The shipyards and steel fabricators we sell to still bevel plate edges with a hand torch and then spend an hour grinding. I want a portable straight-line flame cutter for them: a powered carriage on a loose track laid on the plate, carrying two oxy-fuel torches so that both faces of a double bevel come off in one pass. Plan on 2,000 a year, each sold with one length of track.

It has to hold any speed from 100 to 700 mm/min, both ways, while dragging its hoses and cord (allow 10 N). I need 1,350 mm of run per length, lengths that join, and none too long for a 2.1 m site box. Each torch tilts to 45° either way, works upright too, and holds its tip 5 to 20 mm above the plate. The outer one must reach 170 mm past the track's edge without tipping the machine. The operator wants to push it back to the start by hand. One person carries everything, so keep it under 23 kg with the track, and allow a 150 N lift on the handle. It runs on 220 V, 50 Hz, drawing 25 W at most, at -10 to 40 °C with flames right beside it. Gas is oxygen at 7 bar and propane at 0.5 bar, on 9/16-18 hose connections, left-handed for fuel. It takes standard three-seat nozzles with a 30° cone, 1.4 mm jet.

Aim for a works cost of about $550 with the track. We're a casting and machining shop: I can fund moulds if they pay back in two years, but I have only three people for assembly. Nobody here or at our customers' repairs electronics.

## Design

The brief pulls in two directions. The torches hang out over the plate on one side, and the machine must be light enough to carry. The drive has an easy load but an awkward speed, so I start with balance and then work down to the wheels.

**Hanging two torches off a light carriage**

The track is 160 mm wide, so 170 mm past its edge means an outer torch 250 mm from the middle. I put the wheels as far apart as the track allows, in two grooves 144 mm apart, so the machine would tip about a line 72 mm from the middle. A counterweight would allow any reach, but somebody has to carry it. I therefore let a 600 mm cross bar do what it can of the balancing. The torches' end is drilled out 20 mm for 220 mm, which removes 0.54 kg from the wrong side, and the tail stays solid. A stop screw ends the bar's travel 86 mm out, with the outer holder about 309 mm from the middle.

Without a tail weight I estimate 15 kg for the machine, 2.3 kg of it for the bar and 1.5 kg for each holder with its torch. With the hoses on and the bar 50 mm out, that puts the mass centre about 11 mm inside the near wheels, and 147 × 11 / 201 = 8 N pressing on the outer torch would tip the machine with its flames lit. The last 36 mm of travel, which a torch leaned back toward the track needs, would shift the mass centre another 5.3 × 36 / 15 = 13 mm, and the machine would fall over by itself.

The bar's tail therefore carries a fixed weight of 1.5 kg, a 66 mm steel round bolted over its end. With the bar full out it hangs 335 mm from the near wheels' line and leaves a margin of (1.5 × 335 - 15 × 2) / 16.5 = 29 mm. Tipping the machine then takes 162 × 29 / 237 = 20 N on the outer torch. Another 75 mm of bar travel would cost 6.8 × 75 / 16.5 = 31 mm and use the margin up, so the stop screw is a safety part. So is the weight's bolt, and both get thread lock.

Bending is no issue. The bar is 28 mm steel, and one 15 N holder 287 mm out bends the drilled section by about 0.03 mm. The bar passes through a die-cast clamp on a 34 mm aluminium column.

Each torch needs cross travel, lift and tilt. One holder casting with two slit sleeves at right angles carries the first two, and the same casting serves both torches. It is gravity die-cast in A356, which is ductile enough for sleeves that are squeezed shut. Racks are cut straight into the round bars at module 1, and 12-tooth pinions give 38 mm a turn. Brass keys in keyways keep bar and racks from turning when a clamp is slack.

Tilt is a stem in a slit tee, stopped by a keeper screw at 50° each way. Upright, the outer torch has a problem: its axis stands 26 mm from the bar's, under a sleeve of 20 mm radius, so its hoses would run into the holder. The tee therefore turns half round on its rack and puts the torch on the clear side.

**The track**

Plain steel plate, 4.76 mm thick, is the cheap choice against a machined rail. A solid length would weigh over 10 kg and take the set to over 27 kg, past the limit. Forty-nine holes of 60 mm remove about 5.2 kg and leave 10 mm webs. The plate is laser-cut, then the two 6 mm grooves are milled and two M4 holes tapped. A 30 mm tongue joins it to the next length.

Without end stops the carriage would drive off the track with two torches lit. Each end of the run therefore has a stop, 30 mm of 6 mm aluminium angle under a wing screw. It stands 60 mm high, meets the lower housing and holds the carriage while its wheels slip. It comes off by hand where another length joins on.

**From 1,460 rpm to a crawl**

On 60 mm wheels, 100 to 700 mm/min is 0.53 to 3.7 rpm. A motor with an electronic controller would be the usual answer, but nobody could repair it. Change gears would leave steps between speeds. I use a capacitor induction motor at constant speed and vary the ratio mechanically, with two opposed steel cones and a roller wedged between them.

The cones have a 15° half angle. The knob moves the roller 27 mm each way through a pinion and round rack, so the working radii run from 6.4 to 20.3 mm and the ratio from 0.316 to 3.17. Two worm stages of 36 and 30 to 1 follow: 1,460 × 0.316 / 1,080 × π × 60 = 80 mm/min, and 807 at the other end.

Hose drag of 10 N needs 0.3 N m at the axle. With each worm about half efficient, that is 0.3 / (1,080 × 0.24) = 1.2 N mm on the driven cone, or 0.2 N at its smallest working radius. A 10.5 N spring pushes the driven cone along its shaft and presses the roller with 10.5 / sin 15°, or about 40 N. Even at a friction of 0.1 it carries 4 N. Hardened C45 cones and a 100Cr6 roller stand the rolling contact: 40 N on the roller's 2 mm land gives about 420 MPa, and hardened steel takes 1,000. They run dry, so the worms sit in their own closed, greased case. That case also carries the motor cone's tip in a bearing, which fixes the gap between the cones.

The motor gives 9 W. Under 1 W reaches the worms as useful load; the rest covers cold grease and losses I can't calculate well. The first worm shaft turns at up to 4,600 rpm, and both worm shafts get ball bearings. Under power the axle never passes 5 rpm, so bronze bushes do.

Grip decides the pull. With the bar square, the tail weight hangs just ahead of the knurled drive wheels, and 78% of the whole weight stands on them: 162 × 0.78 × 0.15 = 19 N. Two castors carry the handle end. Their lock screws can be slackened so that the carriage rolls about on the plate when it is off the track.

Worms don't run backwards, so pushing by hand needs a clutch. Driving back instead would take almost two minutes a length. The last worm wheel runs free on the axle, and a sprung dog with 36 face teeth couples it, meeting every 5.2 mm of travel. A deck lever withdraws the dog through a long fork, and a ball detent holds the lever at each end.

**Castings, flames and gas**

At 2,000 a year, milling the housings from block would swallow the cost target. Body and lower housing are die-cast in A380 with 3 mm walls, drafted, with bosses, vents and the handle included. That also leaves the three assemblers no separate handle to fit. Knobs, handwheels and the clutch lever are die-cast zinc. Shafts and fittings are turned from free-cutting steel, C45 or brass bar.

On the handle, each arm takes 75 N at 47 mm. Two 3 mm walls 40 mm high give 75 × 47 / 1,600 = 2 MPa. The grip between the arms spans about 90 mm and sees more. Its inner wall alone, 3 mm thick and about 22 mm high, would carry the load at 150 × 90 / 4 / 240 = 14 MPa, still little for A380, which yields at about 160 MPa.

The torch side has no vents; motor air enters at the handle end and leaves on the far side. A shield of two 1.5 mm steel sheets, 1.6 mm apart, stands 11 mm off the body's pads.

Each torch needs cutting oxygen, preheat oxygen and fuel, hence six valves above the column. Two 1.4 mm jets have 3.1 mm² of throat; the 4 mm inlet bore has 12.6 mm². The narrowest way to a jet, a valve's 2.5 mm orifice, has 4.9 mm² for one jet's 1.5 mm². Valve bodies are forged brass, since six per machine makes 12,000 a year. Hose tails screw into the valves, so each torch hose is crimped on the bench and can be changed. Nozzles, bearings, switch, socket, fuse and capacitor are bought.

**Putting it together and opening it again**

The lower housing takes the drive from above, except for the axle, which slides in from the side. The body is built aside with the speed control, clutch lever, socket and switch. It is then lowered on two dowels, while the pointed crank pin finds the fork's slot. Six screws hold it, and the wires have loops long enough to lift it clear. Bar, torches and gas follow outside. The tail weight goes on once the bar is through its clamp. The power cord unplugs.

**Check against the brief**

- Speed 100 to 700 mm/min: met, 80 to 807 at 1,460 rpm, both ways through a reversing switch.
- 10 N of drag: to be tested. The sum gives 19 N with the bar square, less with it swung toward the handle. There 10 N needs 41% of the weight on the drive wheels, a share I have yet to calculate.
- Run and length: met, 1,364 mm between the end stops on a length of 1,830 mm with its tongue.
- Tilt 45°: met, 50° each way. The inner torch must first be raised and moved out from the housing. The outer one must be raised and turned to its clear side before it can swing through upright to the other tilt.
- Both bevels in one pass: to be tested on plate. One torch trails the other by 128 mm, and cross travel sets where their cuts meet.
- Tip 5 to 20 mm: met, up to 26 mm upright and more when tilted.
- Reach 170 mm: met with the outer torch upright, about 229 mm. Its tip leaned back 45° toward the track takes off 84 × sin 45° = 59 mm and leaves 170 mm, with nothing to spare. At the cut that is a miss, because the slanted jet meets the plate another 5 to 20 mm nearer the track. The bar's stop screw must move 20 mm, which costs 6.8 × 20 / 16.5 = 8 mm of margin. Stability at full reach is to be tested, because the margin of 29 mm is only a sum, and one for a square bar. The swung bar must be worked out too.
- Pushing back by hand: met by the clutch, whose dog draws back over 2.5 mm from teeth that overlap by 1.2 mm.
- Mass under 23 kg: to be weighed. The estimate is 22 kg, of which the tail weight takes 1.5 kg and the end stops 0.1 kg.
- Handle 150 N: met, about 2 MPa in the arms and at most 14 MPa in the grip. With its tail weight the machine hangs 162 N on the handle, which makes that 15 MPa of the 160.
- 220 V and 25 W: voltage met; the draw is to be tested, about 23 W if the motor is 40% efficient.
- -10 to 40 °C beside flames: to be tested, for cold grease and heat behind the shield.
- Gas connections and nozzles: met, with 9/16-18 inlets, left-handed for fuel, and 30° seats. Leak tests at 7 and 0.5 bar follow brazing.
- $550: not costed. The plate track, mechanical speed control, shared holder and castings serve it. Fourteen moulds are the large outlay, and their two-year payback is not costed either.
- Three assemblers: to be tested. At 1,700 hours each a year they have about 2.5 hours per machine.

Weak spots still open: side play in grooves, bushes and castors can add up to about 1 mm either way at the torches. If that is too much for the buyer's bevels, the 5.5 mm treads must fill the 6 mm grooves better. The end stops hold the carriage but don't shut the gas, so the operator must stay with the machine: a held carriage keeps both flames on one spot. I have to ask the buyer whether that will do, or whether the stops must work a gas valve, which isn't in the model. The housing is vented, not sealed, and dust will get in, so the vents must get a mesh.

design.py (build123d, millimetres) builds the pieces and their assembly, and ends with product, the parts list, where each made piece names the folder of its shop programs. Its other words: bodies: what moves as one, the first standing still; joins: how the copies of a body hold; joints: a tree, each at 0 in the pose drawn; stops: copies that meet at the end of a range; loops: pins that close a linkage; couples: gears, screws, belts and cables; followers: pushed along until they touch; springs: their two ends; cables: drawn only; order: each copy with the way it comes from, and how far; show: about six seconds of the product at work; along: threaded on before the wire is fixed; edge: stands at a table's edge; yearly: how many are made in a year; spec: the ratings, loads, sizes and flows of such a product; drives: what moves each axis; tools: tool points with their payload. Part 1 of 4:

FILE: design.py
"""Rail-guided oxy-fuel cutting carriage with two torches. X runs along the track toward the handle."""

from collections import namedtuple
from math import acos, atan2, cos, degrees, dist, pi, radians, sin, sqrt, tan

from build123d import *


O, UP, DOWN = (0, 0, 0), (0, 0, 1), (0, 0, -1)
RIGHT, LEFT, FAR, NEAR = (1, 0, 0), (-1, 0, 0), (0, 1, 0), (0, -1, 0)
SIDES = (-1, 1)
COARSE = {3: 0.5, 4: 0.7, 5: 0.8, 6: 1, 8: 1.25}
CLEAR = {3: 3.5, 4: 4.5, 5: 5.5, 6: 6.6, 8: 9}

# A hole runs from "at" along "way". kind: drill, flat (flat floor), ream, bore or tap; edge: the lead-in at its mouth.
Bore = namedtuple("Bore", "at way d depth kind through edge pitch", defaults=("drill", False, 0, 0))


def polar(radius, angle, z=0):
    return (radius * cos(radians(angle)), radius * sin(radians(angle)), z)


def steps(start, *lands, edge=0.4, inside=False):
    """A turned outline as (diameter, z), from lands (diameter, end), with its proud corners chamfered."""
    points, way = [], -1 if inside else 1
    for k, (d, end) in enumerate(lands):
        proud = [not 0 <= j < len(lands) or way * (d - lands[j][0]) > 4 * edge for j in (k - 1, k + 1)]
        points += [(d - 2 * way * edge, start), (d, start + edge)] if proud[0] else [(d, start)]
        points += [(d, end - edge), (d - 2 * way * edge, end)] if proud[1] else [(d, end)]
        start = end
    return points


def both_sides(half):
    """A plan outline from its +y half."""
    return [(x, -y) for x, y in half] + half[::-1]


def on(at, way=UP, x=None):
    """The place whose z axis runs from a point along a way."""
    return Location(Plane(origin=at, z_dir=way, x_dir=x))


# ---- General
wall, draft_angle, stock = 3, 1.5, 0.5
play, tight = 0.05, 0.045  # running clearance and press interference, both on the shaft
dowel_seat, castor_pin_seat, lock_washer = 3.98, 7.97, 0.5  # bought pins are pressed into holes reamed under size
bearing_fit = 0.01  # one ring of each bearing is this much tight, and the other slides on
thin_sheet, plate_sheet = 1.9, 3.04
edge_break = 0.3  # on the cut edges that a hand meets
module, pressure_angle, backlash = 1, 20, 0.12
tooth_pitch = pi * module

# ---- Track
track_length, track_width, track_thick, track_start = 1800, 160, 4.76, -822
track_end = track_start + track_length
tongue_length, tongue_width = 30, 90
track_hole, track_pitch, track_row, first_hole, track_holes = 60, 70, 30.5, -770, 49
gauge, groove_width, groove_floor = 144, 6, 3
track_stop_x, track_stop_reach, track_stop_foot, track_stop_wall, track_stop_height, track_stop_width = (-840, 937), 20, 30, 6, 60, 30
track_stop_holes = [Bore((x, 0, track_thick), DOWN, 4, track_thick, "tap", True) for x in track_stop_x]
travel_range = [-598.5, 765.5]  # the lower housing meets a stop at each end

# ---- Running gear
wheel_d, tread, axle_d, drive_x = 60, 5.5, 12, -165  # behind the shield
axle_z, knurl_depth = groove_floor + wheel_d / 2, 0.2
bush_d, bush_length, bush_flange, bush_y, bush_seat = 16, 8, 2, 62, 23
wheel_y, wheel_hub, wheel_pin_y, axle_half = bush_y + bush_flange + 0.3, 24, 79.5, 84
rim_from = (gauge - tread) / 2 - wheel_y
wheel_outline = steps(0, (wheel_hub, rim_from), (wheel_d, rim_from + tread), (wheel_hub, axle_half - wheel_y), edge=0.6)
wheel_bore = steps(0, (axle_d, axle_half - wheel_y), inside=True)
wheel_holes = [Bore((wheel_hub / 2, 0, wheel_pin_y - wheel_y), LEFT, 4, wheel_hub, through=True)]
bush_outline = steps(-bush_length, (bush_d + tight, 0), (21, bush_flange))
bush_bore = steps(-bush_length, (axle_d, bush_flange), inside=True)
castor_x, castor_y, castor_trail, castor_d = 91, gauge / 2, 9, 36  # two castors carry the handle end
castor_boss_d, castor_boss_low, castor_boss_top, castor_lock_z = 24, 58, 108, 79
castor_z, fork_top, fork_width, fork_gap, fork_bridge = groove_floor + castor_d / 2, 54, 15.88, 8, 11
fork_drop, fork_end = fork_top - castor_z, 14
castor_bay, castor_range = 36, (-1, 186)  # the bay behind each fork lets it trail either way
fork_side = [(15, 0), (-15, 0), (-26, -22), (-26, -fork_drop - fork_end), (6, -fork_drop - fork_end), (15, -14)]
fork_holes = [Bore(O, DOWN, 10, fork_bridge, "ream", edge=0.4),
              Bore((-castor_trail, -fork_width / 2, -fork_drop), FAR, castor_pin_seat, fork_width, "ream", True, 0.3)]
stem_d, stem_waist, stem_lock = 11, 9, castor_lock_z - fork_top
stem_outline = steps(-10, (10 + tight, 0), (16, castor_boss_low - fork_top), (stem_d - play, stem_lock - 3.5),
                     (stem_waist, stem_lock + 3.5), (stem_d - play, 40), edge=0.5)
castor_outline = steps(-3.8, (14, -tread / 2), (castor_d, tread / 2), (14, 3.8))
castor_bore = steps(-3.8, (8.1, 3.8), inside=True)

# ---- Drive: motor, two cones with a roller between them, two worm stages
drive_z, motor_y, cone_centres, seat_z = 78, -12, 48, 26
worm_d, worm_length, worm_neck, worm_root_gap, first_teeth, second_teeth, wheel_face = 12, 18, 9.3, 0.66, 36, 30, 8
lead_angle = 4.8
worm_y = motor_y + cone_centres
upright_x = drive_x + (second_teeth * module + worm_d) / 2
upright_y = worm_y - (first_teeth * module + worm_d) / 2
roller_x, roller_y, roller_d, roller_width = -45, motor_y + cone_centres / 2, 22, 5
cone_angle, cone_half, cone_rim = 15, 29, 2.5
cone_mid = cone_centres - roller_d * cos(radians(cone_angle))
cone_small, cone_big = (cone_mid + s * 2 * cone_half * tan(radians(cone_angle)) for s in SIDES)
cone_offset = roller_d / 2 * sin(radians(cone_angle))
cone_back, cone_hub = -40, 20
cone_face = [(cone_big, -cone_half), (cone_small, cone_half)]
cone_outline = steps(cone_back, (cone_hub, -cone_half - cone_rim), (cone_big, -cone_half))[:-2] + cone_face
motor_d, motor_length, motor_x, motor_shaft, motor_shaft_length, motor_pilot, motor_circle = 62, 85, 7, 8, 26, 24, 44
motor_flat, motor_screws = 3.5, [polar(motor_circle / 2, 45 + 90 * k)[:2] for k in range(4)]
cone_screw_z, cone_floor, cone_slot, cone_float = cone_back + 4.8, 16, 3.2, 2
cone_land, cone_relief, cone_depth = cone_back + 8, motor_shaft + 0.6, cone_back + 24  # only a short land bears on the motor's shaft
motor_cone_bore = steps(cone_back, (motor_shaft, cone_land), inside=True)[:-2] + [(motor_shaft, cone_land), (cone_relief, cone_land), (cone_relief, cone_depth)]
motor_cone_holes = [Bore((cone_hub / 2, 0, cone_screw_z), LEFT, 4, 6.6, "tap", True)]
driven_cone_bore = steps(cone_back, (10, cone_floor), inside=True)[:-2] + [(10, cone_floor)]
roller_outline = [(roller_d - 1, -roller_width / 2), (roller_d, -1), (roller_d, 1), (roller_d - 1, roller_width / 2)]
roller_bore = steps(-roller_width / 2, (13 - bearing_fit, roller_width / 2), edge=0.3, inside=True)
bracket_width, bracket_foot, bracket_height, bracket_wall, bracket_span = 48, 63.15, 75.85, 6, 18  # angle 3 x 2 1/2 x 1/4 in, faced outside
bracket_screws, bracket_dowels = ([(x, s * bracket_span) for s in SIDES] for x in (-56, -14))
dowel_fits = (4, 4.1)  # one dowel locates, the other only clocks
bracket_holes = [*[Bore((*p, 0), UP, CLEAR[5], bracket_wall, through=True) for p in bracket_screws],
                 *[Bore((*p, 0), UP, d, bracket_wall, "ream", True, 0.3) for p, d in zip(bracket_dowels, dowel_fits)],
                 Bore((0, 0, drive_z - seat_z), LEFT, motor_pilot, bracket_wall, "bore", True, 0.5),
                 *[Bore((0, y, drive_z - seat_z + z), LEFT, CLEAR[4], bracket_wall, through=True) for y, z in motor_screws]]

# ---- Gear case and its shafts
case_x0, case_x1, case_y0, case_y1 = drive_x - 19, -102, -9, 47
case_bottom, case_floor, case_top, case_wall, case_foot, case_draft = 13, 16, 98, 5, 4.5, 1
case_feet = [(x, y) for x in (case_x0 - 18, case_x1 + 19) for y in (2, 34)]
case_dowels = [(case_feet[0][0], 18), (case_feet[-1][0], 15)]
lid_screws = [(case_x0 - 1.5, case_y1 + 1.5), (case_x1 + 1.5, case_y0 - 1.5)]
lid_dowels = [(case_x0 - 1.5, case_y0 - 1.5), (case_x1 + 1.5, case_y1 + 1.5)]
front_bearing_x, rear_bearing_x, foot_bearing_z, retainer_span = -92, case_x0 - 6, 15, 15
worm_shaft_end, cone_pin_x, worm_collar = -48, roller_x - cone_offset + cone_screw_z, 21
small_seat, small_journal, front_seat, front_journal = 16 - bearing_fit, 8 - bearing_fit, 22 + bearing_fit, 10 + bearing_fit
cone_neck, cone_shoulder = 10.4, roller_x + cone_offset - front_bearing_x  # the gear case carries the motor cone's tip, and so sets the cones' gap
motor_cone_outline = cone_outline + [(cone_neck, cone_half)] + steps(cone_half, (cone_neck, cone_shoulder), (small_journal, cone_shoulder + 5), edge=0.3)[2:]
cone_spring_fitted = round(roller_x - cone_offset + cone_floor - worm_shaft_end, 2)
cone_spring = {"wire": 0.8, "outer": 8.8, "active_coils": 10, "free_length": 29}  # 10.5 N, which presses the roller with 40 N
worm_shaft_outline = steps(rear_bearing_x - upright_x, (small_journal, rear_bearing_x + 5 - upright_x), (worm_neck, -worm_length / 2),
                           (worm_d + 2 * module, worm_length / 2), (worm_neck, worm_collar), (12.5, front_bearing_x - 6.2 - upright_x),
                           (front_journal, front_bearing_x + 1 - upright_x), (10 - play, worm_shaft_end - upright_x))
worm_shaft_holes = [Bore((0, 5, cone_pin_x - upright_x), NEAR, 3, 10, through=True)]
wheel_pin_z = drive_z + 9
upright_outline = steps(foot_bearing_z - axle_z, (small_journal, foot_bearing_z + 5 - axle_z), (worm_neck, -worm_length / 2),
                        (worm_d + 2 * module, worm_length / 2), (worm_neck, drive_z - wheel_face / 2 - axle_z),
                        (small_journal, case_top + 5 - axle_z))
upright_holes = [Bore((4, 0, wheel_pin_z - axle_z), LEFT, 3, 8, through=True)]
first_wheel_outline = steps(-wheel_face / 2, ((first_teeth + 2) * module, wheel_face / 2), (16, 14), (10.4, case_top - drive_z - 0.3), edge=0.3)
first_wheel_bore = steps(-wheel_face / 2, (8, first_wheel_outline[-1][1]), edge=0.3, inside=True)
first_wheel_holes = [Bore((8, 0, wheel_pin_z - drive_z), LEFT, 3, 16, through=True)]
# The clutch's face teeth meet every 5.2 mm of travel. Their roots run to the axis in the pitch plane, at hub_end.
hub_end, clutch_d, clutch_recess, clutch_teeth, clutch_angle, clutch_crest, recess_depth = 31, 22, 18, 36, 60, 0.6, 1.2
clutch_slope = tan(pi / clutch_teeth / 2) / tan(radians(clutch_angle / 2))
axle_wheel_outline = steps(-8, (20, -wheel_face / 2), ((second_teeth + 2) * module, wheel_face / 2), (26, 20.6), (clutch_d, hub_end + clutch_crest), edge=0.3)
axle_wheel_bore = steps(-8, (axle_d, hub_end - recess_depth), inside=True) + [(clutch_recess, hub_end + z) for z in (-recess_depth, clutch_crest)]
case_top_holes = [Bore((upright_x, upright_y, foot_bearing_z + 4.5), DOWN, small_seat, 4.5, "bore", edge=0.3),
                  Bore((upright_x, upright_y, foot_bearing_z), DOWN, 12.5, 0.5, "flat"),
                  *[Bore((*p, case_top), DOWN, 4, 8, "tap") for p in lid_screws],
                  *[Bore((*p, case_top), DOWN, dowel_seat, 7, "ream", edge=0.3) for p in lid_dowels]]
case_end_holes = [Bore((front_bearing_x, worm_y, drive_z), LEFT, front_seat, 18, "bore", True, 0.4),
                  Bore((case_x0 + 2, worm_y, drive_z), LEFT, small_seat, case_x0 + 2 - rear_bearing_x, "bore"),
                  Bore((rear_bearing_x, worm_y, drive_z), LEFT, 12.5, 0.5, "flat"),
                  Bore((front_bearing_x, motor_y, drive_z), LEFT, small_seat, 5, "bore", edge=0.3),
                  Bore((front_bearing_x - 5, motor_y, drive_z), LEFT, 12.5, 0.5, "flat"),
                  *[Bore((front_bearing_x, worm_y, drive_z + s * retainer_span), LEFT, 3, 9.5, "tap", True) for s in SIDES]]
case_jig_holes = [*[Bore((*p, seat_z + case_foot), DOWN, 5.5, case_foot, through=True) for p in case_feet],
                  *[Bore((*p, seat_z + case_foot), DOWN, d, case_foot, "ream", True, 0.3) for p, d in zip(case_dowels, dowel_fits)],
                  Bore((drive_x, case_y0 - 6, axle_z), FAR, 23, 7, through=True),
                  Bore((drive_x, case_y1 + 6, axle_z), NEAR, 13, 7, through=True)]
lid_holes = [Bore((upright_x, upright_y, 0), UP, small_seat, 5, "bore", edge=0.3), Bore((upright_x, upright_y, 5), UP, 12.5, 0.5, "flat"),
             *[Bore((*p, 0), UP, 4.5, wall, through=True) for p in lid_screws],
             *[Bore((*p, 0), UP, d, wall, "ream", True, 0.3) for p, d in zip(lid_dowels, dowel_fits)]]

# ---- Body and lower housing
joint_z, deck_z, body_half, body_lean, nose_x, handle_x = 90, 150, 76, 7.5, -245, 202
body_plan = [(nose_x, 56), (-218, body_half), (136, body_half), (handle_x, 53)]
handle_underside = [(136, joint_z), (143, 109), (handle_x, 131)]
body_top = [(handle_x, 142), (134, deck_z), (-205, deck_z), (nose_x - 1, 103)]
tub_x0, tub_x1, tub_half, tub_end_half, tub_bottom, ledge = -222, 152, 64, 55, 9, 4
tub_plan = [(tub_x0, tub_half), (100, tub_half), (tub_x1, tub_end_half)]
tub_keel = [(tub_x0 - 1, tub_bottom), (46, tub_bottom), (tub_x1 + 1, 41)]
hood_wall = [(129, 66), (133.5, 66), (133.5, 53), (tub_x1 + 2, 52.5), (tub_x1 + 2, 45.5), (129, 47)]
well_start, well_end, well_half, well_lip = 80, 173, 49, joint_z + 2.5
vent_length, vent_height, vent_y, vent_z = 36, 7, 24, (50, 63, 76)
outlet_x = 26  # the motor's air leaves on the far side, away from the flames and short of the cones
screw_y, screw_flange, pocket_width, pocket_back = 68, 9, 20, 60
body_screws = [(x, s * screw_y) for x in (-198, -38, 123) for s in SIDES]
joint_dowels, joint_dowel_fit = [(-170, -70.5), (-10, 70.5)], 4.1  # they lead the body on before crank and roller enter
recess_width, recess_back, pocket_blend, well_blend = 31, 57.5, 1.5, 3
column_x, knob_x, clutch_x, clutch_y = -139, -42, 35, -50
pad_z, clutch_plate_size, clutch_screw_x, clutch_boss_z = 155, (68, 38), 28, 108
apron_at, apron = (clutch_x + 2, -67.6), [(116, (24.5, 4.7)), (pad_z - 2, (23.8, 4))]
socket_at, socket_d, switch_at, switch_plate_size, switch_screw_y = (24, 45), 20, (62, 44), (28, 46), 18
switch_pad_z, earth_at, earth_z, housing_earth = 152, (-4, 52), 135, (-2, 28)
fuse_at, fuse_d = (60, tub_half - 1.5, 62), 12
capacitor_at, terminal_at, terminal_span = (-14, 44), (44, 38), 15

# ---- Heat shield
shield_x, shield_z, shield_size, shield_y, shield_sheet, shield_gap = -66, 66, (266, 106), -87, 1.52, 1.6
shield_bolts, shield_bolt_z, shield_seat = (-119, 24), 97, -76
shield_rivets = [(shield_x + dx, z) for dx in (-115, 0, 115) for z in (27, 98)]
shield_pack = 2 * shield_sheet + shield_gap
spacer_outline, spacer_bore = steps(0, (12, shield_seat - shield_y)), [(6.6, 0), (6.6, shield_seat - shield_y)]

# ---- Speed control
dial_d, dial_ticks, knob_sweep, pointer_angle = 95, 41, 140, 238
knob_d, knob_top, knob_head, knob_flutes, knob_foot, knob_pin_z = 46, 194, 11, 8, 157.6, 175
pointer_z, pointer_d, pointer_neck, pointer_tip = 156, 62, 27, 37
pointer_height = knob_top - knob_head - pointer_z
pointer_ridge = [(11, 6, 15), (25, 4.5, 10), (pointer_tip, 0.9, 6)]  # (radius, half width, height)
knob_spring, knob_seat = (11, 15), knob_foot - 3.2
speed_teeth, speed_rack_d, speed_rack_z, speed_rack_half, speed_rack_gaps = 22, 12, 130, 63, 22
speed_rack_y = speed_teeth * module / 2 + speed_rack_d / 2 - module + play
speed_stroke = radians(knob_sweep) * speed_teeth * module / 2
bracket_z, bracket_pilot, dial_screw_x, lug_thick = deck_z - wall, 20, 19, 7
speed_frame = Pos(knob_x, 0, 0) * Rot(0, 0, cone_angle)
roller_along, roller_across, _ = (speed_frame.inverse() * Pos(roller_x, roller_y, 0)).position
carrier_thick, carrier_width, carrier_boss, carrier_seat = 6, 12, 1, 4
carrier_boss_d, carrier_notch = 6.6, carrier_thick + 0.1
carrier_x = roller_along + roller_width / 2 + carrier_boss + carrier_thick / 2
carrier_top, carrier_lean = speed_rack_z - carrier_seat - drive_z, speed_rack_y - roller_across
carrier_holes = [Bore((0, 0, carrier_thick + carrier_boss), DOWN, 4, carrier_thick + carrier_boss, "tap", True),
                 Bore((-carrier_lean, carrier_top, carrier_thick / 2), NEAR, 3, 8, "tap")]
lug_x = speed_stroke + carrier_thick / 2 + lug_thick / 2 - 0.4
rack_bracket_holes = [Bore((0, 0, knob_seat - bracket_z), DOWN, 10, knob_seat - speed_rack_z - 5, "ream", True, 0.4),
                      Bore((carrier_x - lug_x - 5, speed_rack_y, speed_rack_z - bracket_z), RIGHT, speed_rack_d, 2 * lug_x + 10, "ream", True),
                      Bore((carrier_x, speed_rack_y, 0), DOWN, 6.5, 3.5, through=True),  # lets the key reach the carrier's screw
                      *[Bore((s * dial_screw_x, 0, 0), DOWN, 4, 8, "tap", True) for s in SIDES]]
speed_rack_outline = steps(-speed_rack_half, (speed_rack_d - play, speed_rack_half), edge=0.6)
speed_rack_holes = [Bore((0, -speed_rack_d / 2, 0), FAR, 6, 1, "flat"), Bore((0, 1 - speed_rack_d / 2, 0), FAR, 3.4, 9, through=True)]
speed_first_gap, speed_face = -carrier_x - (speed_rack_gaps - 1) / 2 * tooth_pitch, (-3.5, 5)
speed_pinion_outline = steps(speed_face[0], ((speed_teeth + 2) * module, speed_face[1]), (10 - play, 52))
knob_pin_angle = pointer_angle - cone_angle + 90
speed_pinion_holes = [Bore(polar(5, knob_pin_angle, knob_pin_z - speed_rack_z), polar(-1, knob_pin_angle), 3, 10, through=True)]
knob_holes = [Bore(O, UP, 10, 26, "ream", edge=0.4), Bore((0, 9, knob_pin_z - knob_foot), NEAR, 3, 18, through=True)]
pointer_holes = [Bore((0, 0, pointer_height), DOWN, 18, 20, "ream", True, 0.4),
                 Bore((0, 14, knob_pin_z - pointer_z), NEAR, 3, 28, through=True)]

# ---- Clutch
lever_angle, lever_sweep, lever_length, lever_height = 44, 100, 58, 22
lug_radius, lug_size, lug_half_angle = 7, (5.5, 3), 22.3
lever_z, lever_pin_z, crank_throw = pad_z + thin_sheet + 0.2, 168, 3
lever_plan, lug_angle = [(-8, 8), (11.5, 8), (17, 3), (lever_length, 2.5)], 135
detent_r, detent_ball, detent_hole, detent_bore, detent_depth = 12, 5, 3.5, 5.2, 18  # a ball in the lever drops into the plate at both ends
detent_spring = {"wire": 0.8, "outer": 4.6, "active_coils": 10, "free_length": 18}  # 27 N, which holds 6 to 9 N at the lever's tip
ball_z = pad_z + thin_sheet - lever_z + sqrt(detent_ball ** 2 - detent_hole ** 2) / 2
detent_spring_fitted = round(detent_depth - ball_z - sqrt(detent_ball ** 2 - (detent_spring["outer"] - 2 * detent_spring["wire"]) ** 2) / 2, 2)
lever_holes = [Bore(O, UP, 8, 16.5, "ream", edge=0.4), Bore((0, 9, lever_pin_z - lever_z), NEAR, 3, 18, through=True)]
fork_z, fork_pivot, dog_y = 49, (-59, -47), upright_y - hub_end
fork_hub, fork_tip_width, fork_tail_width = 18, 11, 10  # the arms taper from the hub, so that the crank's stroke reaches the dog
dog_flange, dog_length, dog_pin_y, fork_play = 8, 20, -36, 0.5
fork_pin_y = dog_y - dog_flange + 2 + fork_play  # with the teeth home, the pin is clear of the flange
fork_nose_y = case_y0 - case_wall  # and the fork's nose is as clear of the gear case, so that it can't swing away from the crank
dog_outline = steps(-clutch_crest, (clutch_d, dog_flange), (30, dog_flange + 2), (20, dog_length), edge=0.3)
dog_bore = [(clutch_recess, z) for z in (-clutch_crest, recess_depth)] + steps(recess_depth, (axle_d, dog_length), inside=True)
dog_pin_slot, dog_pin_slot_depth = 4.2, 8.7
clip_groove, clip_thick, clip_y = 9, 1.1, (-53.2, upright_y + 8.2)
clutch_spring_fitted = round(dog_y - dog_length - clip_y[0] - clip_thick, 2)
drive_axle_outline = steps(-axle_half, *[land for y in clip_y for land in ((axle_d - play, y), (clip_groove, y + clip_thick + 0.05))],
                           (axle_d - play, axle_half), edge=0.8)
drive_axle_holes = [Bore((axle_d / 2, 0, y), LEFT, 4, axle_d, through=True) for y in (-wheel_pin_y, wheel_pin_y, dog_pin_y)]
post_top = fork_z + plate_sheet + 0.4
post_outline, post_bore = steps(0, (12, fork_z - seat_z), (8 - play, post_top - seat_z), edge=0.3), [(5.3, 0), (5.3, post_top - seat_z)]
crank_z, crank_slot, crank_pin_d = 53, 4.3, 4.025
crank_pin_outline = [(1, -8), (crank_pin_d, -4), (crank_pin_d, 5.6), (3.3, 6)]  # its point finds the fork's slot as the body goes on
clutch_spring = {"wire": 1.4, "outer": 17, "active_coils": 3, "free_length": 25}  # 41 N; a pull of 20 N parts the teeth with 35 N at most
clutch_fork_holes = [Bore((0, 0, plate_sheet), DOWN, 8, plate_sheet, "ream", True, 0.3),
                     Bore((drive_x - fork_pivot[0], fork_pin_y - fork_pivot[1], plate_sheet), DOWN, dowel_seat, plate_sheet, "ream", True, 0.3)]
clutch_shaft_outline = steps(0, (13, 10), (10, clutch_boss_z - 0.2 - crank_z), (8 - play, 173 - crank_z))
clutch_shaft_holes = [Bore((-crank_throw, 0, 0), UP, 4, 6, "ream", edge=0.3),
                      Bore(polar(4, lever_angle + 90, lever_pin_z - crank_z), polar(-1, lever_angle + 90), 3, 8, through=True)]

# ---- Column, cross bar and holders
column_d, column_flange, column_foot, column_height, column_pilot, column_circle = 34, 62, 4, 58.8, 14, 25
column_outline = steps(-4, (column_pilot - play, 0), (column_flange, column_foot), (column_d - play, column_height), edge=0.8)
column_bore = [(column_pilot, 18), (column_pilot, column_height - 0.4), (column_pilot + 0.8, column_height)]
column_screws = [polar(column_circle / 2, 45 + 90 * k)[:2] for k in range(4)]
column_holes = [*[Bore((*p, 0), UP, 5, 11, "tap") for p in column_screws],
                *[Bore((s * column_circle / 2, 0, column_height), DOWN, 4, 8, "tap") for s in SIDES]]
bar_x, bar_z, bar_d, bar_bore, bar_start, bar_length = -186, 180, 28, 20, -258, 600
bar_first_gap, bar_gaps, bar_stop_y, bar_out = 16, 85, -253, 86
bar_hollow, bar_mouth = 220, 0.5  # only the torches' end is drilled out; the solid tail helps to balance them
# The tail weight, 1.5 kg, is a cap over the bar's end. It is short enough to clear the switch when the bar is swung over the deck
tail_weight_d, tail_weight_length, tail_weight_pocket, tail_weight_floor = 66, 62, 25, 10
tail_weight_seat = tail_weight_pocket + tail_weight_floor
tail_weight_outline = steps(0, (tail_weight_d, tail_weight_length), edge=0.8)
tail_weight_bore = [(bar_d + 1.2, 0), (bar_d, 0.6), (bar_d, tail_weight_pocket), (CLEAR[8], tail_weight_pocket),
                    (CLEAR[8], tail_weight_seat), (14, tail_weight_seat), (14, tail_weight_length)]
sleeve_d, slit = 40, 1.6
clamp_d, clamp_low, clamp_top, clamp_half, clamp_ear, clamp_ear_half = 46, -26, 28, 22, (27, 7), 13
clamp_bar, clamp_wing, clamp_wing_top, clamp_window = bar_x - column_x, (bar_x - column_x - 22, 13), 21, -25.3
rack_lean = 50  # the cross handwheels lean this far from upright
lean_way = Vector(sin(radians(rack_lean)), 0, cos(radians(rack_lean)))
teeth_way = Vector(-lean_way.Z, 0, lean_way.X)
bar_stops = (bar_stop_y, clamp_half + bar_out + 3.5)  # under the bar
bar_holes = [Bore((-bar_d / 2, 0, bar_stops[0] - bar_start), RIGHT, 4, 4.5, "tap", True),
             Bore((-bar_d / 2, 0, bar_stops[1] - bar_start), RIGHT, 4, 7.5, "tap")]
# A key in each sleeve runs in a keyway under the bar or behind the lift rack
key_width, keyway_depth, key_d, key_shank, key_head, key_play = 4, 2, 6, 3.3, 7.5, 0.04
bar_key_land = sqrt((bar_d - play) ** 2 - key_width ** 2) / 2 - edge_break  # from the bar's axis to the top of the keyway's flanks
key_seat = key_shank + 0.1  # from a sleeve's bore to the face under its key's head
key_outline = steps(0.2 - key_seat - keyway_depth, (key_d + tight, 0), (key_head, 1.5), edge=0.2)
bar_key_angle, lift_key_angle, lift_key_z, lift_keyway_start, lift_stop_angle = 270 - rack_lean, 270, 15, 66, 315
holder_y, holder_half, lift_offset = (-108, -221), 26, -38
lift_d, lift_bore, lift_length, lift_sleeve_d, lift_half, lift_first_gap, lift_gaps, lift_stops = 22, 14, 185, 30, 28, 47, 36, (179, 23.5)
bar_outline, lift_outline = (steps(0, (d - play, length), edge=0.8) for d, length in ((bar_d, bar_length), (lift_d, lift_length)))
pinion_teeth, pinion_shift, pinion_low = 12, 0.3, -6
pinion_r = pinion_teeth * module / 2
pinion_reach = pinion_r + (pinion_shift - 1) * module + play  # from a rack's skin to its pinion's axis
cross_seat = on(teeth_way * (bar_d / 2 + pinion_reach), lean_way, -teeth_way)
lift_seat = on((lift_offset - lift_d / 2 - pinion_reach, 0, 0), FAR, RIGHT)
seat_d, seat_top, bush_thread, bush_end, bush_top, bush_hex = 23, 26, 16, 9, 32, 19.05
handwheel_foot, handwheel_face, handwheel_d, handwheel_rim, handwheel_lugs, handwheel_pin = bush_top + 0.8, 63, 52, 13, 8, 40
pinion_outline = steps(-12, (7.9, pinion_low), ((pinion_teeth + 2 + 2 * pinion_shift) * module, bush_end), (8 - play, 50))
pinion_holes = [Bore((4, 0, handwheel_pin), LEFT, 3, 8, through=True)]
pinion_bush_outline = [(13.4, bush_end), (bush_thread, bush_end + 1.3), (bush_thread, seat_top - 2), (14.6, seat_top - 2), (14.6, seat_top)]
pinion_bush_bore = steps(bush_end, (8, bush_top), inside=True)
handwheel_holes = [Bore(O, UP, 8, 19, "ream", edge=0.4), Bore((9, 0, handwheel_pin - handwheel_foot), LEFT, 3, 18, through=True)]
lift_ear_x, lift_ear_z, ear_half, ear_d = lift_offset - 19, 22, 8, 11  # the lift's thumb screw, on the far side
gib_reach, gib_half, gib_seat, gib_y = 26, 8, 7, (-16, 0, 16)
gib_at = [-teeth_way * gib_reach + lean_way * gib_seat + Vector(0, y, 0) for y in gib_y]
rib_z, rib_size, rib_half, ejector_pad = 11, (22, 4.5), 12, 5

# ---- Tilt clamps and torches
pivot_z, torch_side, torch_tilt, tilt_limit = (78, 65), (180, 0), (35, 45), 50
tee_d, tee_bore, tee_back, tee_face, tee_floor, tee_top, tee_ear_z = 36, 26, -20, 14, 15, 30, -22.5
# Each head turns half round on its rack, so that its torch leads or trails. A keeper screw runs in a slot, and a wing screw locks it
head_keeper_z, head_slot, head_slot_end, head_lock_z, head_pad = 19.5, 4.2, 2, 24.5, 18
keeper_x = -13
lift_holes = [Bore(polar(lift_d / 2, lift_stop_angle, z), polar(-1, lift_stop_angle), 4, 4.5, "tap", True) for z in lift_stops]
torch_reach, torch_d, ring_d, ring_half, ring_ear, collar_d, collar_thick, stem_length = 50, 28, 38, 14, 23.5, 40, 6, 33
keeper_cutter, keeper_width, keeper_depth, keeper_arc, scale_step, scale_tick = 16, 4.4, 2, 44.5, 15, 1.5
scale_ticks = [Bore((2, *polar(collar_d / 2, a)[:2]), (0, *polar(-1, a)[:2]), scale_tick, 0.3) for a in range(45, 136, scale_step)]
head_d, head_top, port_r, port_angles = 38, 24, 13, (270, 30, 150)  # cutting oxygen, preheat oxygen, fuel
seat_mouth, seat_z0, seat_throat, seat_angle = 14.5, -28, 6, 30  # three-cone 30 degree nozzle seat
seat_z1 = seat_z0 + (seat_mouth - seat_throat) / 2 / tan(radians(seat_angle / 2))
nozzle_thread, nozzle_shoulder, nozzle_tip, nut_flats, nut_flat_length, torch_relief = 22, -31.5, -84, 17, 6.5, (-18, -15)
torch_outline = [(20, seat_z0), (nozzle_thread, seat_z0 + 1), (nozzle_thread, torch_relief[0]), *[(20, z) for z in torch_relief]] \
    + steps(torch_relief[1], (torch_d - play, ring_half), (head_d, head_top), edge=0.8)
# Each slanted gas way starts on a spot face, square to its drill; those in the seat lie between the nozzle's lands
# Cutting oxygen, preheat oxygen, fuel: (radius, z, lean from the axis, spot face of 5/32 or 3/32 in, drill, depth)
gas_ways = [(11.3, 17.1, 203, 3.969, 3, 25), (4.9, -16.1, 34, 2.381, 2, 9.2), (6.6, -21.1, 13, 2.381, 2, 14)]
torch_bore = [(seat_mouth, seat_z0), (seat_throat, seat_z1), (seat_throat, -2)]
nozzle_nut_outline = steps(-42, (20, -35), (26, -17), edge=0.8)
nozzle_nut_bore = [(13, -42), (13, nozzle_shoulder), (22.4, nozzle_shoulder), (22.4, -28.5), (nozzle_thread, -28.5), (nozzle_thread, -17)]

# ---- Gas unions, M12 x 1.25 with a 60 degree cone; fuel is left-handed
union_thread, union_pitch, gas_bore, spigot_d, spigot_length, nipple_length, braze_gap = 12, 1.25, 4, 8, 6, 12, 0.1
union_hex, nut_low, nut_lip, nut_top, nose_z, tail_d, tail_end = 15.875, 3, 15.4, 18, 9.4, 7, 37.5
nipple_outline = [(7.3, -spigot_length + 0.5), (spigot_d - braze_gap, -spigot_length + 0.8), (spigot_d - braze_gap, 0)] \
    + steps(0, (union_thread, nipple_length), edge=0.8)
nipple_bore = [(gas_bore, -spigot_length + 0.5), (gas_bore, 7.67), (9, nipple_length)]
union_neck, ferrule_d, ferrule_bore, ferrule_z, hose_d, supply_d = 8.4, 14, 12.4, 18.5, 13, 14
union_nose = [(6, nose_z), (10.4, nose_z + 3.81), (10.4, nut_lip), (union_neck, nut_lip)]
barb_z = (23, 28)
barbs = [p for z in barb_z for p in ((tail_d, z), (6.2, z), (6.2, z + 2), (tail_d, z + 2))] + [(tail_d, tail_end - 3), (6, tail_end)]
tail_outline, tail_bore = union_nose + [(union_neck, ferrule_z), (tail_d, ferrule_z)] + barbs, [(gas_bore, nose_z), (gas_bore, tail_end)]
valve_tail_seat, valve_tail_thread, seal_thick, riser_end = ferrule_z - 5, 6.5, 1, 26
valve_tail_low, valve_tail_relief = valve_tail_seat - valve_tail_thread, (valve_tail_seat - 1.6, valve_tail_seat)
valve_tail_stud = [(8.6, valve_tail_low), (10, valve_tail_low + 0.7), (10, valve_tail_relief[0]), *[(8.6, z) for z in valve_tail_relief]]
valve_tail_bore = [(gas_bore, valve_tail_low), (gas_bore, tail_end)]
riser_outline, riser_bore = union_nose + [(union_neck, riser_end - 0.4), (union_neck - 0.8, riser_end)], [(gas_bore, nose_z), (gas_bore, riser_end)]
union_nut_bore = [(union_thread, nut_low), (union_thread, nut_lip - 2), (12.3, nut_lip - 2), (12.3, nut_lip), *[(union_neck + 0.2, z) for z in (nut_lip, nut_top)]]
fuel_groove = (10, 11.3)

# ---- Supply inlets: 9/16-18 UNF to CGA 022 (oxygen) and CGA 023 (fuel, left-handed), which take standard hoses, check valves and arrestors
inlet_thread, inlet_pitch, inlet_spigot, inlet_seat, inlet_hex = 14.29, 1.411, 11, 11, 17.46
inlet_outline = [(inlet_spigot - 0.7, 0.5 - spigot_length), (inlet_spigot - braze_gap, 0.8 - spigot_length), (inlet_spigot - braze_gap, 0)] \
    + steps(0, (inlet_thread, nipple_length), edge=0.9)
inlet_bore = [(gas_bore, 0.5 - spigot_length), (gas_bore, nipple_length - (inlet_seat - gas_bore) / 2 / tan(radians(30))), (inlet_seat, nipple_length)]
supply_start, supply_end, clip_z, clip_width, clip_band, clip_turns = 20, 46, 35, 9, 0.6, (-20, -110)

# ---- Manifold and valves
manifold_z, manifold_half, manifold_ends, manifold_height, manifold_floor, manifold_pilot = deck_z + column_height, 18, (-20, 36), 21, 3, 3
inlet_y, inlet_z, riser_y = (-12, 28), 13.5, 12
distributor_z, distributor_height, distributor_half, arm_half, arm_end = manifold_z + manifold_height + riser_end - 4, 18, 19, 7, 41
valve_x, valve_y, valve_splay, valve_socket, gallery_x, oxygen_level, fuel_level = 9, 32, 20, 10, 12.6, 6, 11
gallery_d, plug_d, plug_length = 3.3, 4, 3.5
plug_outline = steps(0, (plug_d - braze_gap, plug_length), edge=0.2)
valves = [(valve_x, riser_y, valve_splay), (-valve_x, riser_y, 180 - valve_splay), (0, valve_y, 90),
          (-valve_x, -riser_y, 180 + valve_splay), (valve_x, -riser_y, -valve_splay), (0, -valve_y, 270)]
valve_d, valve_foot, valve_spigot, valve_top, valve_boss = 14, -12, 3.5, 16, 23
valve_z = distributor_z + distributor_height - valve_foot
valve_seat, orifice, needle_pitch, needle_lift, needle_d, ring_floor = 1, 2.5, 0.75, 1.5, 5, 12.8
# With the valve shut the knob stands clear of the packing nut, so that the needle follows its seat as that beds in
valve_knob_d, valve_knob_back, valve_knob_height, valve_knob_web, valve_knob_flutes, needle_flats = 26, 25, 12, (5, 8), 14, 3.1
needle_thread, needle_end = (5.8, 11.8), 36.5
needle_shoulder, needle_nut = (valve_knob_back + z for z in valve_knob_web)
# Lead-ins to ISO 3601-2 on needle and packing nut. The knob's seat and its flats pass inside the O-ring without touching it
needle_lead_angle, needle_seat_d, needle_blend, gland_lead_angle, gland_mouth = 15, 4.4, 2, 20, 7.5
needle_lead = needle_shoulder - (needle_d - needle_seat_d) / 2 / tan(radians(needle_lead_angle))
needle_outline = [(1, valve_seat + needle_lift - 2), (4, valve_seat + needle_lift + 2), (4, needle_thread[0]),
                  *steps(needle_thread[0], (6, needle_thread[1]), edge=0.5),
                  (needle_d, needle_lead), (needle_seat_d, needle_shoulder), (needle_seat_d, needle_nut - 1),
                  (2.3, needle_nut - 1), (2.3, needle_nut - 0.1), (3, needle_nut - 0.1), (3, needle_end - 0.3), (2.4, needle_end)]
# The packing nut's nose clamps a copper washer, which seals it and stops the needle; the O-ring lies unloaded in the nose.
gland_hex, gland_nose, gland_head, gland_top, gland_recess, gland_depth = 12.7, ring_floor + seal_thick, valve_boss + 0.5, 27, 6.9, 2.4
gland_lead = (gland_mouth - gland_recess) / 2 / tan(radians(gland_lead_angle))
gland_thread = (17.1, gland_head - 1.6)
gland_outline = [(8.7, gland_nose), (8.7, gland_thread[0]), (10, gland_thread[0] + 0.7), (10, gland_thread[1]), (8.6, gland_thread[1]), (8.6, gland_head)]
gland_bore = [(gland_mouth, gland_nose), (gland_recess, gland_nose + gland_lead), (gland_recess, gland_nose + gland_depth),
              (needle_d + 0.1, gland_nose + gland_depth), (needle_d + 0.1, gland_top)]


def pinch_holes(at, way, d, near, far, seat=0):
    """A screw across a slit: clear in the near ear, tapped in the far one, with a spot face if the ear is drafted."""
    at, way = Vector(at), Vector(way)
    spot = [Bore(tuple(at - way * 2), tuple(way), seat, 2, "flat")] if seat else []
    return spot + [Bore(tuple(at), tuple(way), CLEAR[d], near, "flat"), Bore(tuple(at + way * near), tuple(way), d, far, "tap", True)]


def pinion_seat_holes(seat):
    at = lambda s: tuple((seat * Pos(0, 0, s)).position)
    way = tuple(-Plane(seat).z_dir)
    return [Bore(at(seat_top), way, bush_thread - 1, seat_top + 6.5, "flat"), Bore(at(-6.5), way, 8, 7, "flat"),
            Bore(at(seat_top), way, bush_thread, seat_top - bush_end + 0.5, "tap", True, pitch=1)]


def key_holes(centre, out, bore, outer):
    """The spot face and reamed hole for a key, in the wall of a sleeve."""
    at, way = lambda r: tuple(Vector(centre) + Vector(out) * r), tuple(-Vector(out))
    sunk = (outer - bore) / 2 - key_seat
    return [Bore(at(outer / 2), way, round(key_d + 2 * sunk + 0.8), sunk, "flat"), Bore(at(outer / 2 - sunk), way, key_d, key_seat + 0.6, "ream", True, 0.3)]


def passage(angle, radius, z, lean, spot, d, depth):
    """A slanted gas way in the torch: its spot face, and the hole that starts on it."""
    start, way = Vector(polar(radius, angle, z)), Vector(polar(sin(radians(lean)), angle, cos(radians(lean))))
    run_in = 5 if way.Z > 0 else 2
    return [Bore(tuple(start - way * run_in), tuple(way), spot, run_in, "flat"), Bore(tuple(start), tuple(way), d, depth)]


motor_feet, motor_dowels = ([(motor_x + x, motor_y + y) for x, y in spots] for spots in (bracket_screws, bracket_dowels))
floor_bosses = [*case_feet, fork_pivot, *motor_feet]
faced_bosses = [*floor_bosses, *case_dowels, *motor_dowels, housing_earth]
small_bosses = [capacitor_at, *[(terminal_at[0], terminal_at[1] + s * terminal_span) for s in SIDES]]
housing_holes = [
    *[Bore((*p, joint_z), DOWN, 5, 12, "tap") for p in body_screws],
    *[Bore((*p, seat_z + stock), DOWN, 14, stock, "flat") for p in faced_bosses],
    Bore((*housing_earth, seat_z), DOWN, 4, 9.7, "tap"),
    *[Bore((*p, seat_z), DOWN, 5, 10.5, "tap") for p in floor_bosses],
    *[Bore((*p, seat_z), DOWN, dowel_seat, 6, "ream", edge=0.3) for p in case_dowels + motor_dowels],
    *[Bore((*p, joint_z), DOWN, dowel_seat, 6, "ream", edge=0.3) for p in joint_dowels],
    *[Bore((*p, seat_z), DOWN, 3, 7, "tap") for p in small_bosses],
    Bore((drive_x, -bush_y, axle_z), FAR, bush_d, 2 * bush_y, "ream", True, 0.4),
    *[Bore((castor_x, s * castor_y, castor_boss_low), UP, stem_d, 38, "ream", edge=0.5) for s in SIDES],
    *[Bore((castor_x, s * (castor_y + 11), castor_lock_z), (0, -s, 0), 6, 7, "tap", True) for s in SIDES]]
cast_seats = [*[((drive_x, s * bush_y, axle_z), s, bush_seat) for s in SIDES],
              *[((castor_x, s * (castor_y + 11), castor_lock_z), s, 13) for s in SIDES], (fuse_at, 1, 18)]
dial_screws = [tuple((speed_frame * Pos(s * dial_screw_x, 0)).position)[:2] for s in SIDES]
body_holes = [
    *[Bore((*p, joint_z + screw_flange), DOWN, 5.8, screw_flange, through=True) for p in body_screws],
    *[Bore((*p, joint_z), UP, joint_dowel_fit, 11, "ream", edge=0.8) for p in joint_dowels],
    Bore((column_x, 0, deck_z), DOWN, column_pilot, 2 * wall, "ream", True, 0.5),
    *[Bore((column_x + x, y, deck_z), DOWN, 5.5, 2 * wall, through=True) for x, y in column_screws],
    Bore((knob_x, 0, deck_z), DOWN, bracket_pilot + 0.5, wall, through=True),
    *[Bore((*p, deck_z), DOWN, 4.5, wall, through=True) for p in dial_screws],
    Bore((clutch_x, clutch_y, pad_z), DOWN, 8, pad_z - clutch_boss_z, "ream", True, 0.3),
    *[Bore((clutch_x + s * clutch_screw_x, clutch_y + 4, pad_z), DOWN, 3, 8, "tap", True) for s in SIDES],
    Bore((*socket_at, pad_z), DOWN, socket_d + 0.5, 8, through=True),
    Bore((*switch_at, switch_pad_z), DOWN, 12.5, 5, through=True),
    *[Bore((switch_at[0], switch_at[1] + s * switch_screw_y, switch_pad_z), DOWN, 3, 5, "tap", True) for s in SIDES],
    Bore((*earth_at, earth_z), UP, 4, 10.2, "tap"),
    *[Bore((x, shield_seat - 2, shield_bolt_z), FAR, 13, 2, "flat") for x in shield_bolts],
    *[Bore((x, shield_seat, shield_bolt_z), FAR, 6, 12, "tap", True) for x in shield_bolts]]
column_clamp_holes = [Bore((0, 0, clamp_top), DOWN, column_d, clamp_top - clamp_low, "bore", True, 0.6),
                      *pinch_holes((*clamp_wing, clamp_wing_top), DOWN, 6, clamp_wing_top, 12), *key_holes((clamp_bar, 0, 0), DOWN, bar_d, sleeve_d),
                      Bore((clamp_bar, clamp_half, 0), NEAR, bar_d, 2 * clamp_half, "bore", True, 0.6),
                      *pinch_holes((clamp_ear[0], clamp_ear_half, clamp_ear[1]), NEAR, 8, clamp_ear_half, clamp_ear_half)]
holder_holes = [*pinion_seat_holes(lift_seat), Bore((0, holder_half, 0), NEAR, bar_d, 2 * holder_half, "bore", True, 0.6),
                *[h for s in SIDES for h in pinch_holes((lift_ear_x, ear_half, s * lift_ear_z), NEAR, 5, ear_half, ear_half)],
                *pinion_seat_holes(cross_seat), *[h for at in gib_at for h in pinch_holes(at, -lean_way, 5, gib_seat, gib_half, 10.5)],
                *key_holes(O, DOWN, bar_d, sleeve_d), *key_holes((lift_offset, 0, lift_key_z), FAR, lift_d, lift_sleeve_d),
                Bore((lift_offset, 0, lift_half), DOWN, lift_d, 2 * lift_half, "bore", True, 0.6)]
tee_holes = [Bore((tee_face, 0, 0), LEFT, tee_bore, tee_face - tee_back, "bore", True, 0.6),
             Bore((0, 0, tee_top), DOWN, lift_d, tee_top - tee_floor, "bore", edge=0.5),
             *pinch_holes((0, -ear_half, tee_ear_z), FAR, 5, ear_half, ear_half),
             Bore((0, -15, head_keeper_z), FAR, 4, 4.5, "tap", True), Bore((0, head_pad, head_lock_z), NEAR, 5, 7.5, "tap", True),
             Bore((keeper_x, tee_d / 2, 0), NEAR, 4, 5.5, "tap", True)]
torch_clamp_holes = [Bore((torch_reach, 0, ring_half), DOWN, torch_d, 2 * ring_half, "bore", True, 0.6),
                     *pinch_holes((torch_reach + ring_ear, ear_half, 0), NEAR, 5, ear_half, ear_half)]
torch_passages = [passage(angle, *sizes) for angle, sizes in zip(port_angles, gas_ways)]
torch_holes = [*[Bore(polar(port_r, a, head_top), DOWN, spigot_d, spigot_length, "flat") for a in port_angles],
               *[Bore(polar(10.7, a, head_top - spigot_length), DOWN, 3, 29) for a in port_angles[1:]],
               *[hole for holes in torch_passages for hole in holes]]
manifold_holes = [h for s, y in zip(SIDES, inlet_y) for h in (
    Bore((s * column_circle / 2, 0, manifold_height), DOWN, 8, manifold_height - manifold_floor, "flat"),
    Bore((s * column_circle / 2, 0, manifold_floor), DOWN, CLEAR[4], manifold_floor + 1, through=True),
    Bore((0, s * riser_y, manifold_height), DOWN, spigot_d, spigot_length, "flat"),
    Bore((-1, s * riser_y, manifold_height - spigot_length), DOWN, gas_bore + 1, 5),
    Bore((manifold_half, y, inlet_z), LEFT, inlet_spigot, spigot_length, "flat"),
    Bore((manifold_half - spigot_length, y, inlet_z), LEFT, gas_bore, manifold_half - spigot_length + 1.5))]
valve_feeds = [(x, y, 13, oxygen_level) if x else (x, y, 14.2, fuel_level) for x, y, _ in valves]
distributor_holes = [*[Bore((x, y, distributor_height), DOWN, valve_socket, distributor_height - floor, "flat") for x, y, floor, _ in valve_feeds],
                     *[Bore((1.15 * x, y, floor), DOWN, 6.5, floor - level + 0.5) for x, y, floor, level in valve_feeds],
                     *[Bore((0, s * riser_y, 0), UP, union_neck + braze_gap, 4, "flat") for s in SIDES],
                     Bore((0, -riser_y, 4), UP, gas_bore, oxygen_level - 4), Bore((0, riser_y, 4), UP, gas_bore, fuel_level - 4)]
galleries = [*[Bore((0, s * arm_end, fuel_level), (0, -s, 0), gallery_d, arm_end + 0.5) for s in SIDES],
             *[Bore((s * gallery_x, distributor_half, oxygen_level), NEAR, gallery_d, distributor_half + riser_y) for s in SIDES],
             Bore((-distributor_half, -riser_y, oxygen_level), RIGHT, gallery_d, distributor_half + valve_x)]
fuel_gallery = Bore((-1, manifold_ends[1], inlet_z - 1), NEAR, gallery_d, manifold_ends[1] - riser_y)
gallery_holes, fuel_gallery_holes = ([h for g in ways for h in (g, Bore(g.at, g.way, plug_d, plug_length - 0.15))] for ways in (galleries, [fuel_gallery]))
valve_holes = [Bore((valve_boss, 0, 0), LEFT, 9, valve_boss - ring_floor, "flat"),
               Bore((ring_floor, 0, 0), LEFT, 5.2, ring_floor - valve_seat, "flat"), Bore((valve_seat, 0, 0), LEFT, orifice, 3.2),
               Bore((valve_boss, 0, 0), LEFT, 10, 7.5, "tap", True, pitch=1), Bore((ring_floor, 0, 0), LEFT, 6, 9.7, "tap", True, pitch=needle_pitch),
               Bore((0, 0, valve_top), DOWN, 9, 8, "flat"), Bore((0, 0, valve_top), DOWN, 10, 6.4, "tap", True, pitch=1),
               Bore((3, 0, valve_top - 8), DOWN, orifice, 7),
               Bore((-2.2, 0, valve_foot - valve_spigot), UP, 3, valve_spigot - valve_foot + 1)]


# ---- Features that many pieces share

def half_section(outline, bore=None):
    """The sketch that a turned shape is revolved from; both lists are (diameter, z) with z rising."""
    (_, low), (_, high) = outline[0], outline[-1]
    inside = list(bore or [(0, low), (0, high)])
    if inside[0][1] > low + 1e-6:
        inside = [(0, low), (0, inside[0][1])] + inside
    if inside[-1][1] < high - 1e-6:
        inside += [(0, inside[-1][1]), (0, high)]
    points = list(dict.fromkeys((round(d / 2, 5), round(z, 5)) for d, z in outline + inside[::-1]))
    with BuildSketch(Plane.XZ, mode=Mode.PRIVATE) as section:
        Polygon(*points, align=None)
    return section.sketch


def spin(outline, bore=None, at=O, way=UP, mode=Mode.ADD):
    revolve(on(at, way) * half_section(outline, bore), Axis(at, way), mode=mode)


def taper(d, length, angle=draft_angle):
    return d - 2 * length * tan(radians(angle))


def boss(at, way, d, length, mode=Mode.ADD, angle=draft_angle):
    """A cast boss or cored hole, d across at its root."""
    spin([(d, 0), (taper(d, length, angle), length)], at=at, way=way, mode=mode)


def sleeve(at, way, d, low, high, edge=0.8):
    """A cast sleeve or ear that is drafted both ways from its middle."""
    ends = [[(taper(d, abs(z), 1) - 2 * edge, z), (taper(d, abs(z), 1), z - s * edge)] for s, z in zip(SIDES, (low, high))]
    spin(ends[0] + [(d, 0)] + ends[1][::-1], at=at, way=way)


def cored(at, way, d, low, high):
    """The cast hole of a bore d, from two cores that meet in the middle."""
    mouth = d - 1.2 * stock
    spin([(mouth, low), (taper(mouth, max(-low, high)), 0), (mouth, high)], at=at, way=way, mode=Mode.SUBTRACT)


def pinch_ear(root, eye):
    """An ear along y with its screw hole cored; root and eye are (x, z)."""
    with BuildSketch(Plane.XZ, mode=Mode.PRIVATE) as ear:
        SlotCenterPoint(root, eye, ear_d)
    extrude(ear.sketch, amount=ear_half, both=True, taper=2)
    cored((eye[0], 0, eye[1]), FAR, 4.6, -ear_half, ear_half)


def pitch_of(hole):
    return hole.pitch or COARSE[hole.d]

def pilot_of(hole):
    """Diameter and depth of the drill that goes first."""
    if hole.kind == "tap":
        return round(hole.d - pitch_of(hole) - 0.001, 1), hole.depth + (0 if hole.through else 3 * pitch_of(hole))
    if hole.kind == "ream":
        return round(hole.d - (0.1 if hole.d <= 6 else 0.2 if hole.d <= 13 else 0.5), 1), hole.depth + (0 if hole.through else 0.8)
    return hole.d, hole.depth


def cut_holes(holes):
    for hole in holes:
        d, depth = pilot_of(hole)
        outline = [(hole.d + 2 * hole.edge, 0), (hole.d, hole.edge), (hole.d, hole.depth)]
        if not hole.through and hole.kind not in ("flat", "bore"):
            outline += [(hole.d, depth) if hole.kind == "ream" else (d, hole.depth), (d, depth), (0, depth + 0.3 * d)]
        spin(outline, at=hole.at, way=hole.way, mode=Mode.SUBTRACT)


def hex_head(flats, low, high):
    """The turned outline of a hexagon's length, chamfered at 30 degrees."""
    corners = flats / cos(radians(30)) + 0.1
    rise = (corners - flats + 0.4) / 2 * tan(radians(30))
    return [(flats - 0.4, low), (corners, low + rise), (corners, high - rise), (flats - 0.4, high)]


def from_hex_bar(flats):
    with BuildSketch(mode=Mode.PRIVATE) as bar:
        RegularPolygon(flats / 2, 6, major_radius=False)
    extrude(bar.sketch, amount=100, both=True, mode=Mode.INTERSECT)


def gear_sketch(teeth, shift=0):
    """Involute teeth, one of them on +x, drawn a little past the blank's rim."""
    pitch_r = teeth * module / 2
    base, root, tip = pitch_r * cos(radians(pressure_angle)), pitch_r + (shift - 1.25) * module, pitch_r + (shift + 1.1) * module
    involute = lambda r: tan(acos(min(base / r, 1))) - acos(min(base / r, 1))
    thick = tooth_pitch / 2 + 2 * shift * module * tan(radians(pressure_angle)) - backlash
    half = lambda r: degrees(thick / 2 / pitch_r + involute(pitch_r) - involute(r))
    foot = max(base, root + 0.35)
    flank = [(root, half(foot) + degrees(0.15 / root)), *[(r, half(r)) for r in (foot, (foot + tip) / 2, tip)]]
    with BuildSketch(mode=Mode.PRIVATE) as sketch:
        with BuildLine():
            for k in range(teeth):
                a, b = ([polar(r, 360 * k / teeth + s * turn) for r, turn in flank] for s in SIDES)
                for side in (a, b):
                    Line(*side[:2])
                    ThreePointArc(*side[1:])
                Line(a[-1], b[-1])
                Line(b[0], polar(root, 360 * (k + 1) / teeth - flank[0][1]))
        make_face()
    return sketch.sketch


def cut_teeth(teeth, low, high, shift=0, helix=0):
    """Takes the gaps out of a turned blank between two heights."""
    gaps = Face(Wire.make_circle(teeth * module / 2 + 3), [gear_sketch(teeth, shift).face().outer_wire()])
    twist = degrees((high - low) * tan(radians(helix)) / (teeth * module / 2))
    gaps = Pos(0, 0, low) * Rot(0, 0, -twist / 2) * gaps
    if helix:
        add(Solid.extrude_linear_with_rotation(gaps, (0, 0, low), (0, 0, high - low), twist), mode=Mode.SUBTRACT)
    else:
        extrude(gaps, amount=high - low, dir=UP, mode=Mode.SUBTRACT)


def cut_rack(d, first, gaps):
    """Gaps across the +x side of a round bar along z."""
    line = d / 2 - module
    half = lambda x: tooth_pitch / 4 + backlash / 2 + (x - line) * tan(radians(pressure_angle))
    with BuildSketch(Plane.XZ, mode=Mode.PRIVATE) as sketch:
        with Locations(*[(0, first + k * tooth_pitch) for k in range(gaps)]):
            Polygon(*both_sides([(x, half(x)) for x in (line - 1.25 * module, line + 1.2 * module)]), align=None)
    extrude(sketch.sketch, amount=d / 2, both=True, mode=Mode.SUBTRACT)


def cut_worm():
    """A right-handed single start about z, with a gap on +x at z = 0."""
    root, rim = worm_d / 2 - 1.25 * module, worm_d / 2 + 1.2 * module
    with BuildSketch(Plane.XZ, mode=Mode.PRIVATE) as gap:
        Polygon(*both_sides([(r, worm_root_gap / 2 + (r - root) * tan(radians(pressure_angle))) for r in (root, rim)]), align=None)
    turn = Solid.sweep(gap.sketch.face(), Wire([Edge.make_helix(tooth_pitch, tooth_pitch, worm_d / 2)]), is_frenet=True)
    for k in range(-4, 4):
        add(Pos(0, 0, (k + 0.125) * tooth_pitch) * Rot(0, 0, 45) * turn, mode=Mode.SUBTRACT)


def cut_face_teeth(pitch_z, way):
    """Radial V grooves in the end of a hub that looks along z (way 1) or against it."""
    rise = 2 * recess_depth
    flank = rise * tan(radians(clutch_angle / 2))
    with BuildSketch(Plane.YZ, mode=Mode.PRIVATE) as vee:
        Polygon((0, 0), (way * flank, way * rise), (-way * flank, way * rise), align=None)
    root = Vector(1, 0, -way * clutch_slope)
    groove = Solid.extrude(Pos(root * (clutch_recess / 2 - 1)) * vee.sketch.face(), root * 4)
    for k in range(clutch_teeth):
        add(Pos(0, 0, pitch_z) * Rot(0, 0, 360 * (k + (way < 0) / 2) / clutch_teeth) * groove, mode=Mode.SUBTRACT)


def cut_keyway(d, angle, start, end):
    """Along a round bar on z, between the centres of its round ends."""
    with BuildSketch(Plane(polar(d / 2 - keyway_depth, angle, (start + end) / 2), UP, polar(1, angle)), mode=Mode.PRIVATE) as floor:
        SlotCenterToCenter(end - start, key_width)
    extrude(floor.sketch, amount=keyway_depth, mode=Mode.SUBTRACT)


def break_edges(plate):
    """Chamfers all edges of a plate's two faces."""
    levels = plate.edges().group_by(Axis.Z)
    chamfer(levels[0] + levels[-1], edge_break)


def turned(outline, bore=None, holes=(), flats=0):
    with BuildPart() as piece:
        spin(outline, bore)
        if flats:
            from_hex_bar(flats)
        cut_holes(holes)
    return piece.part
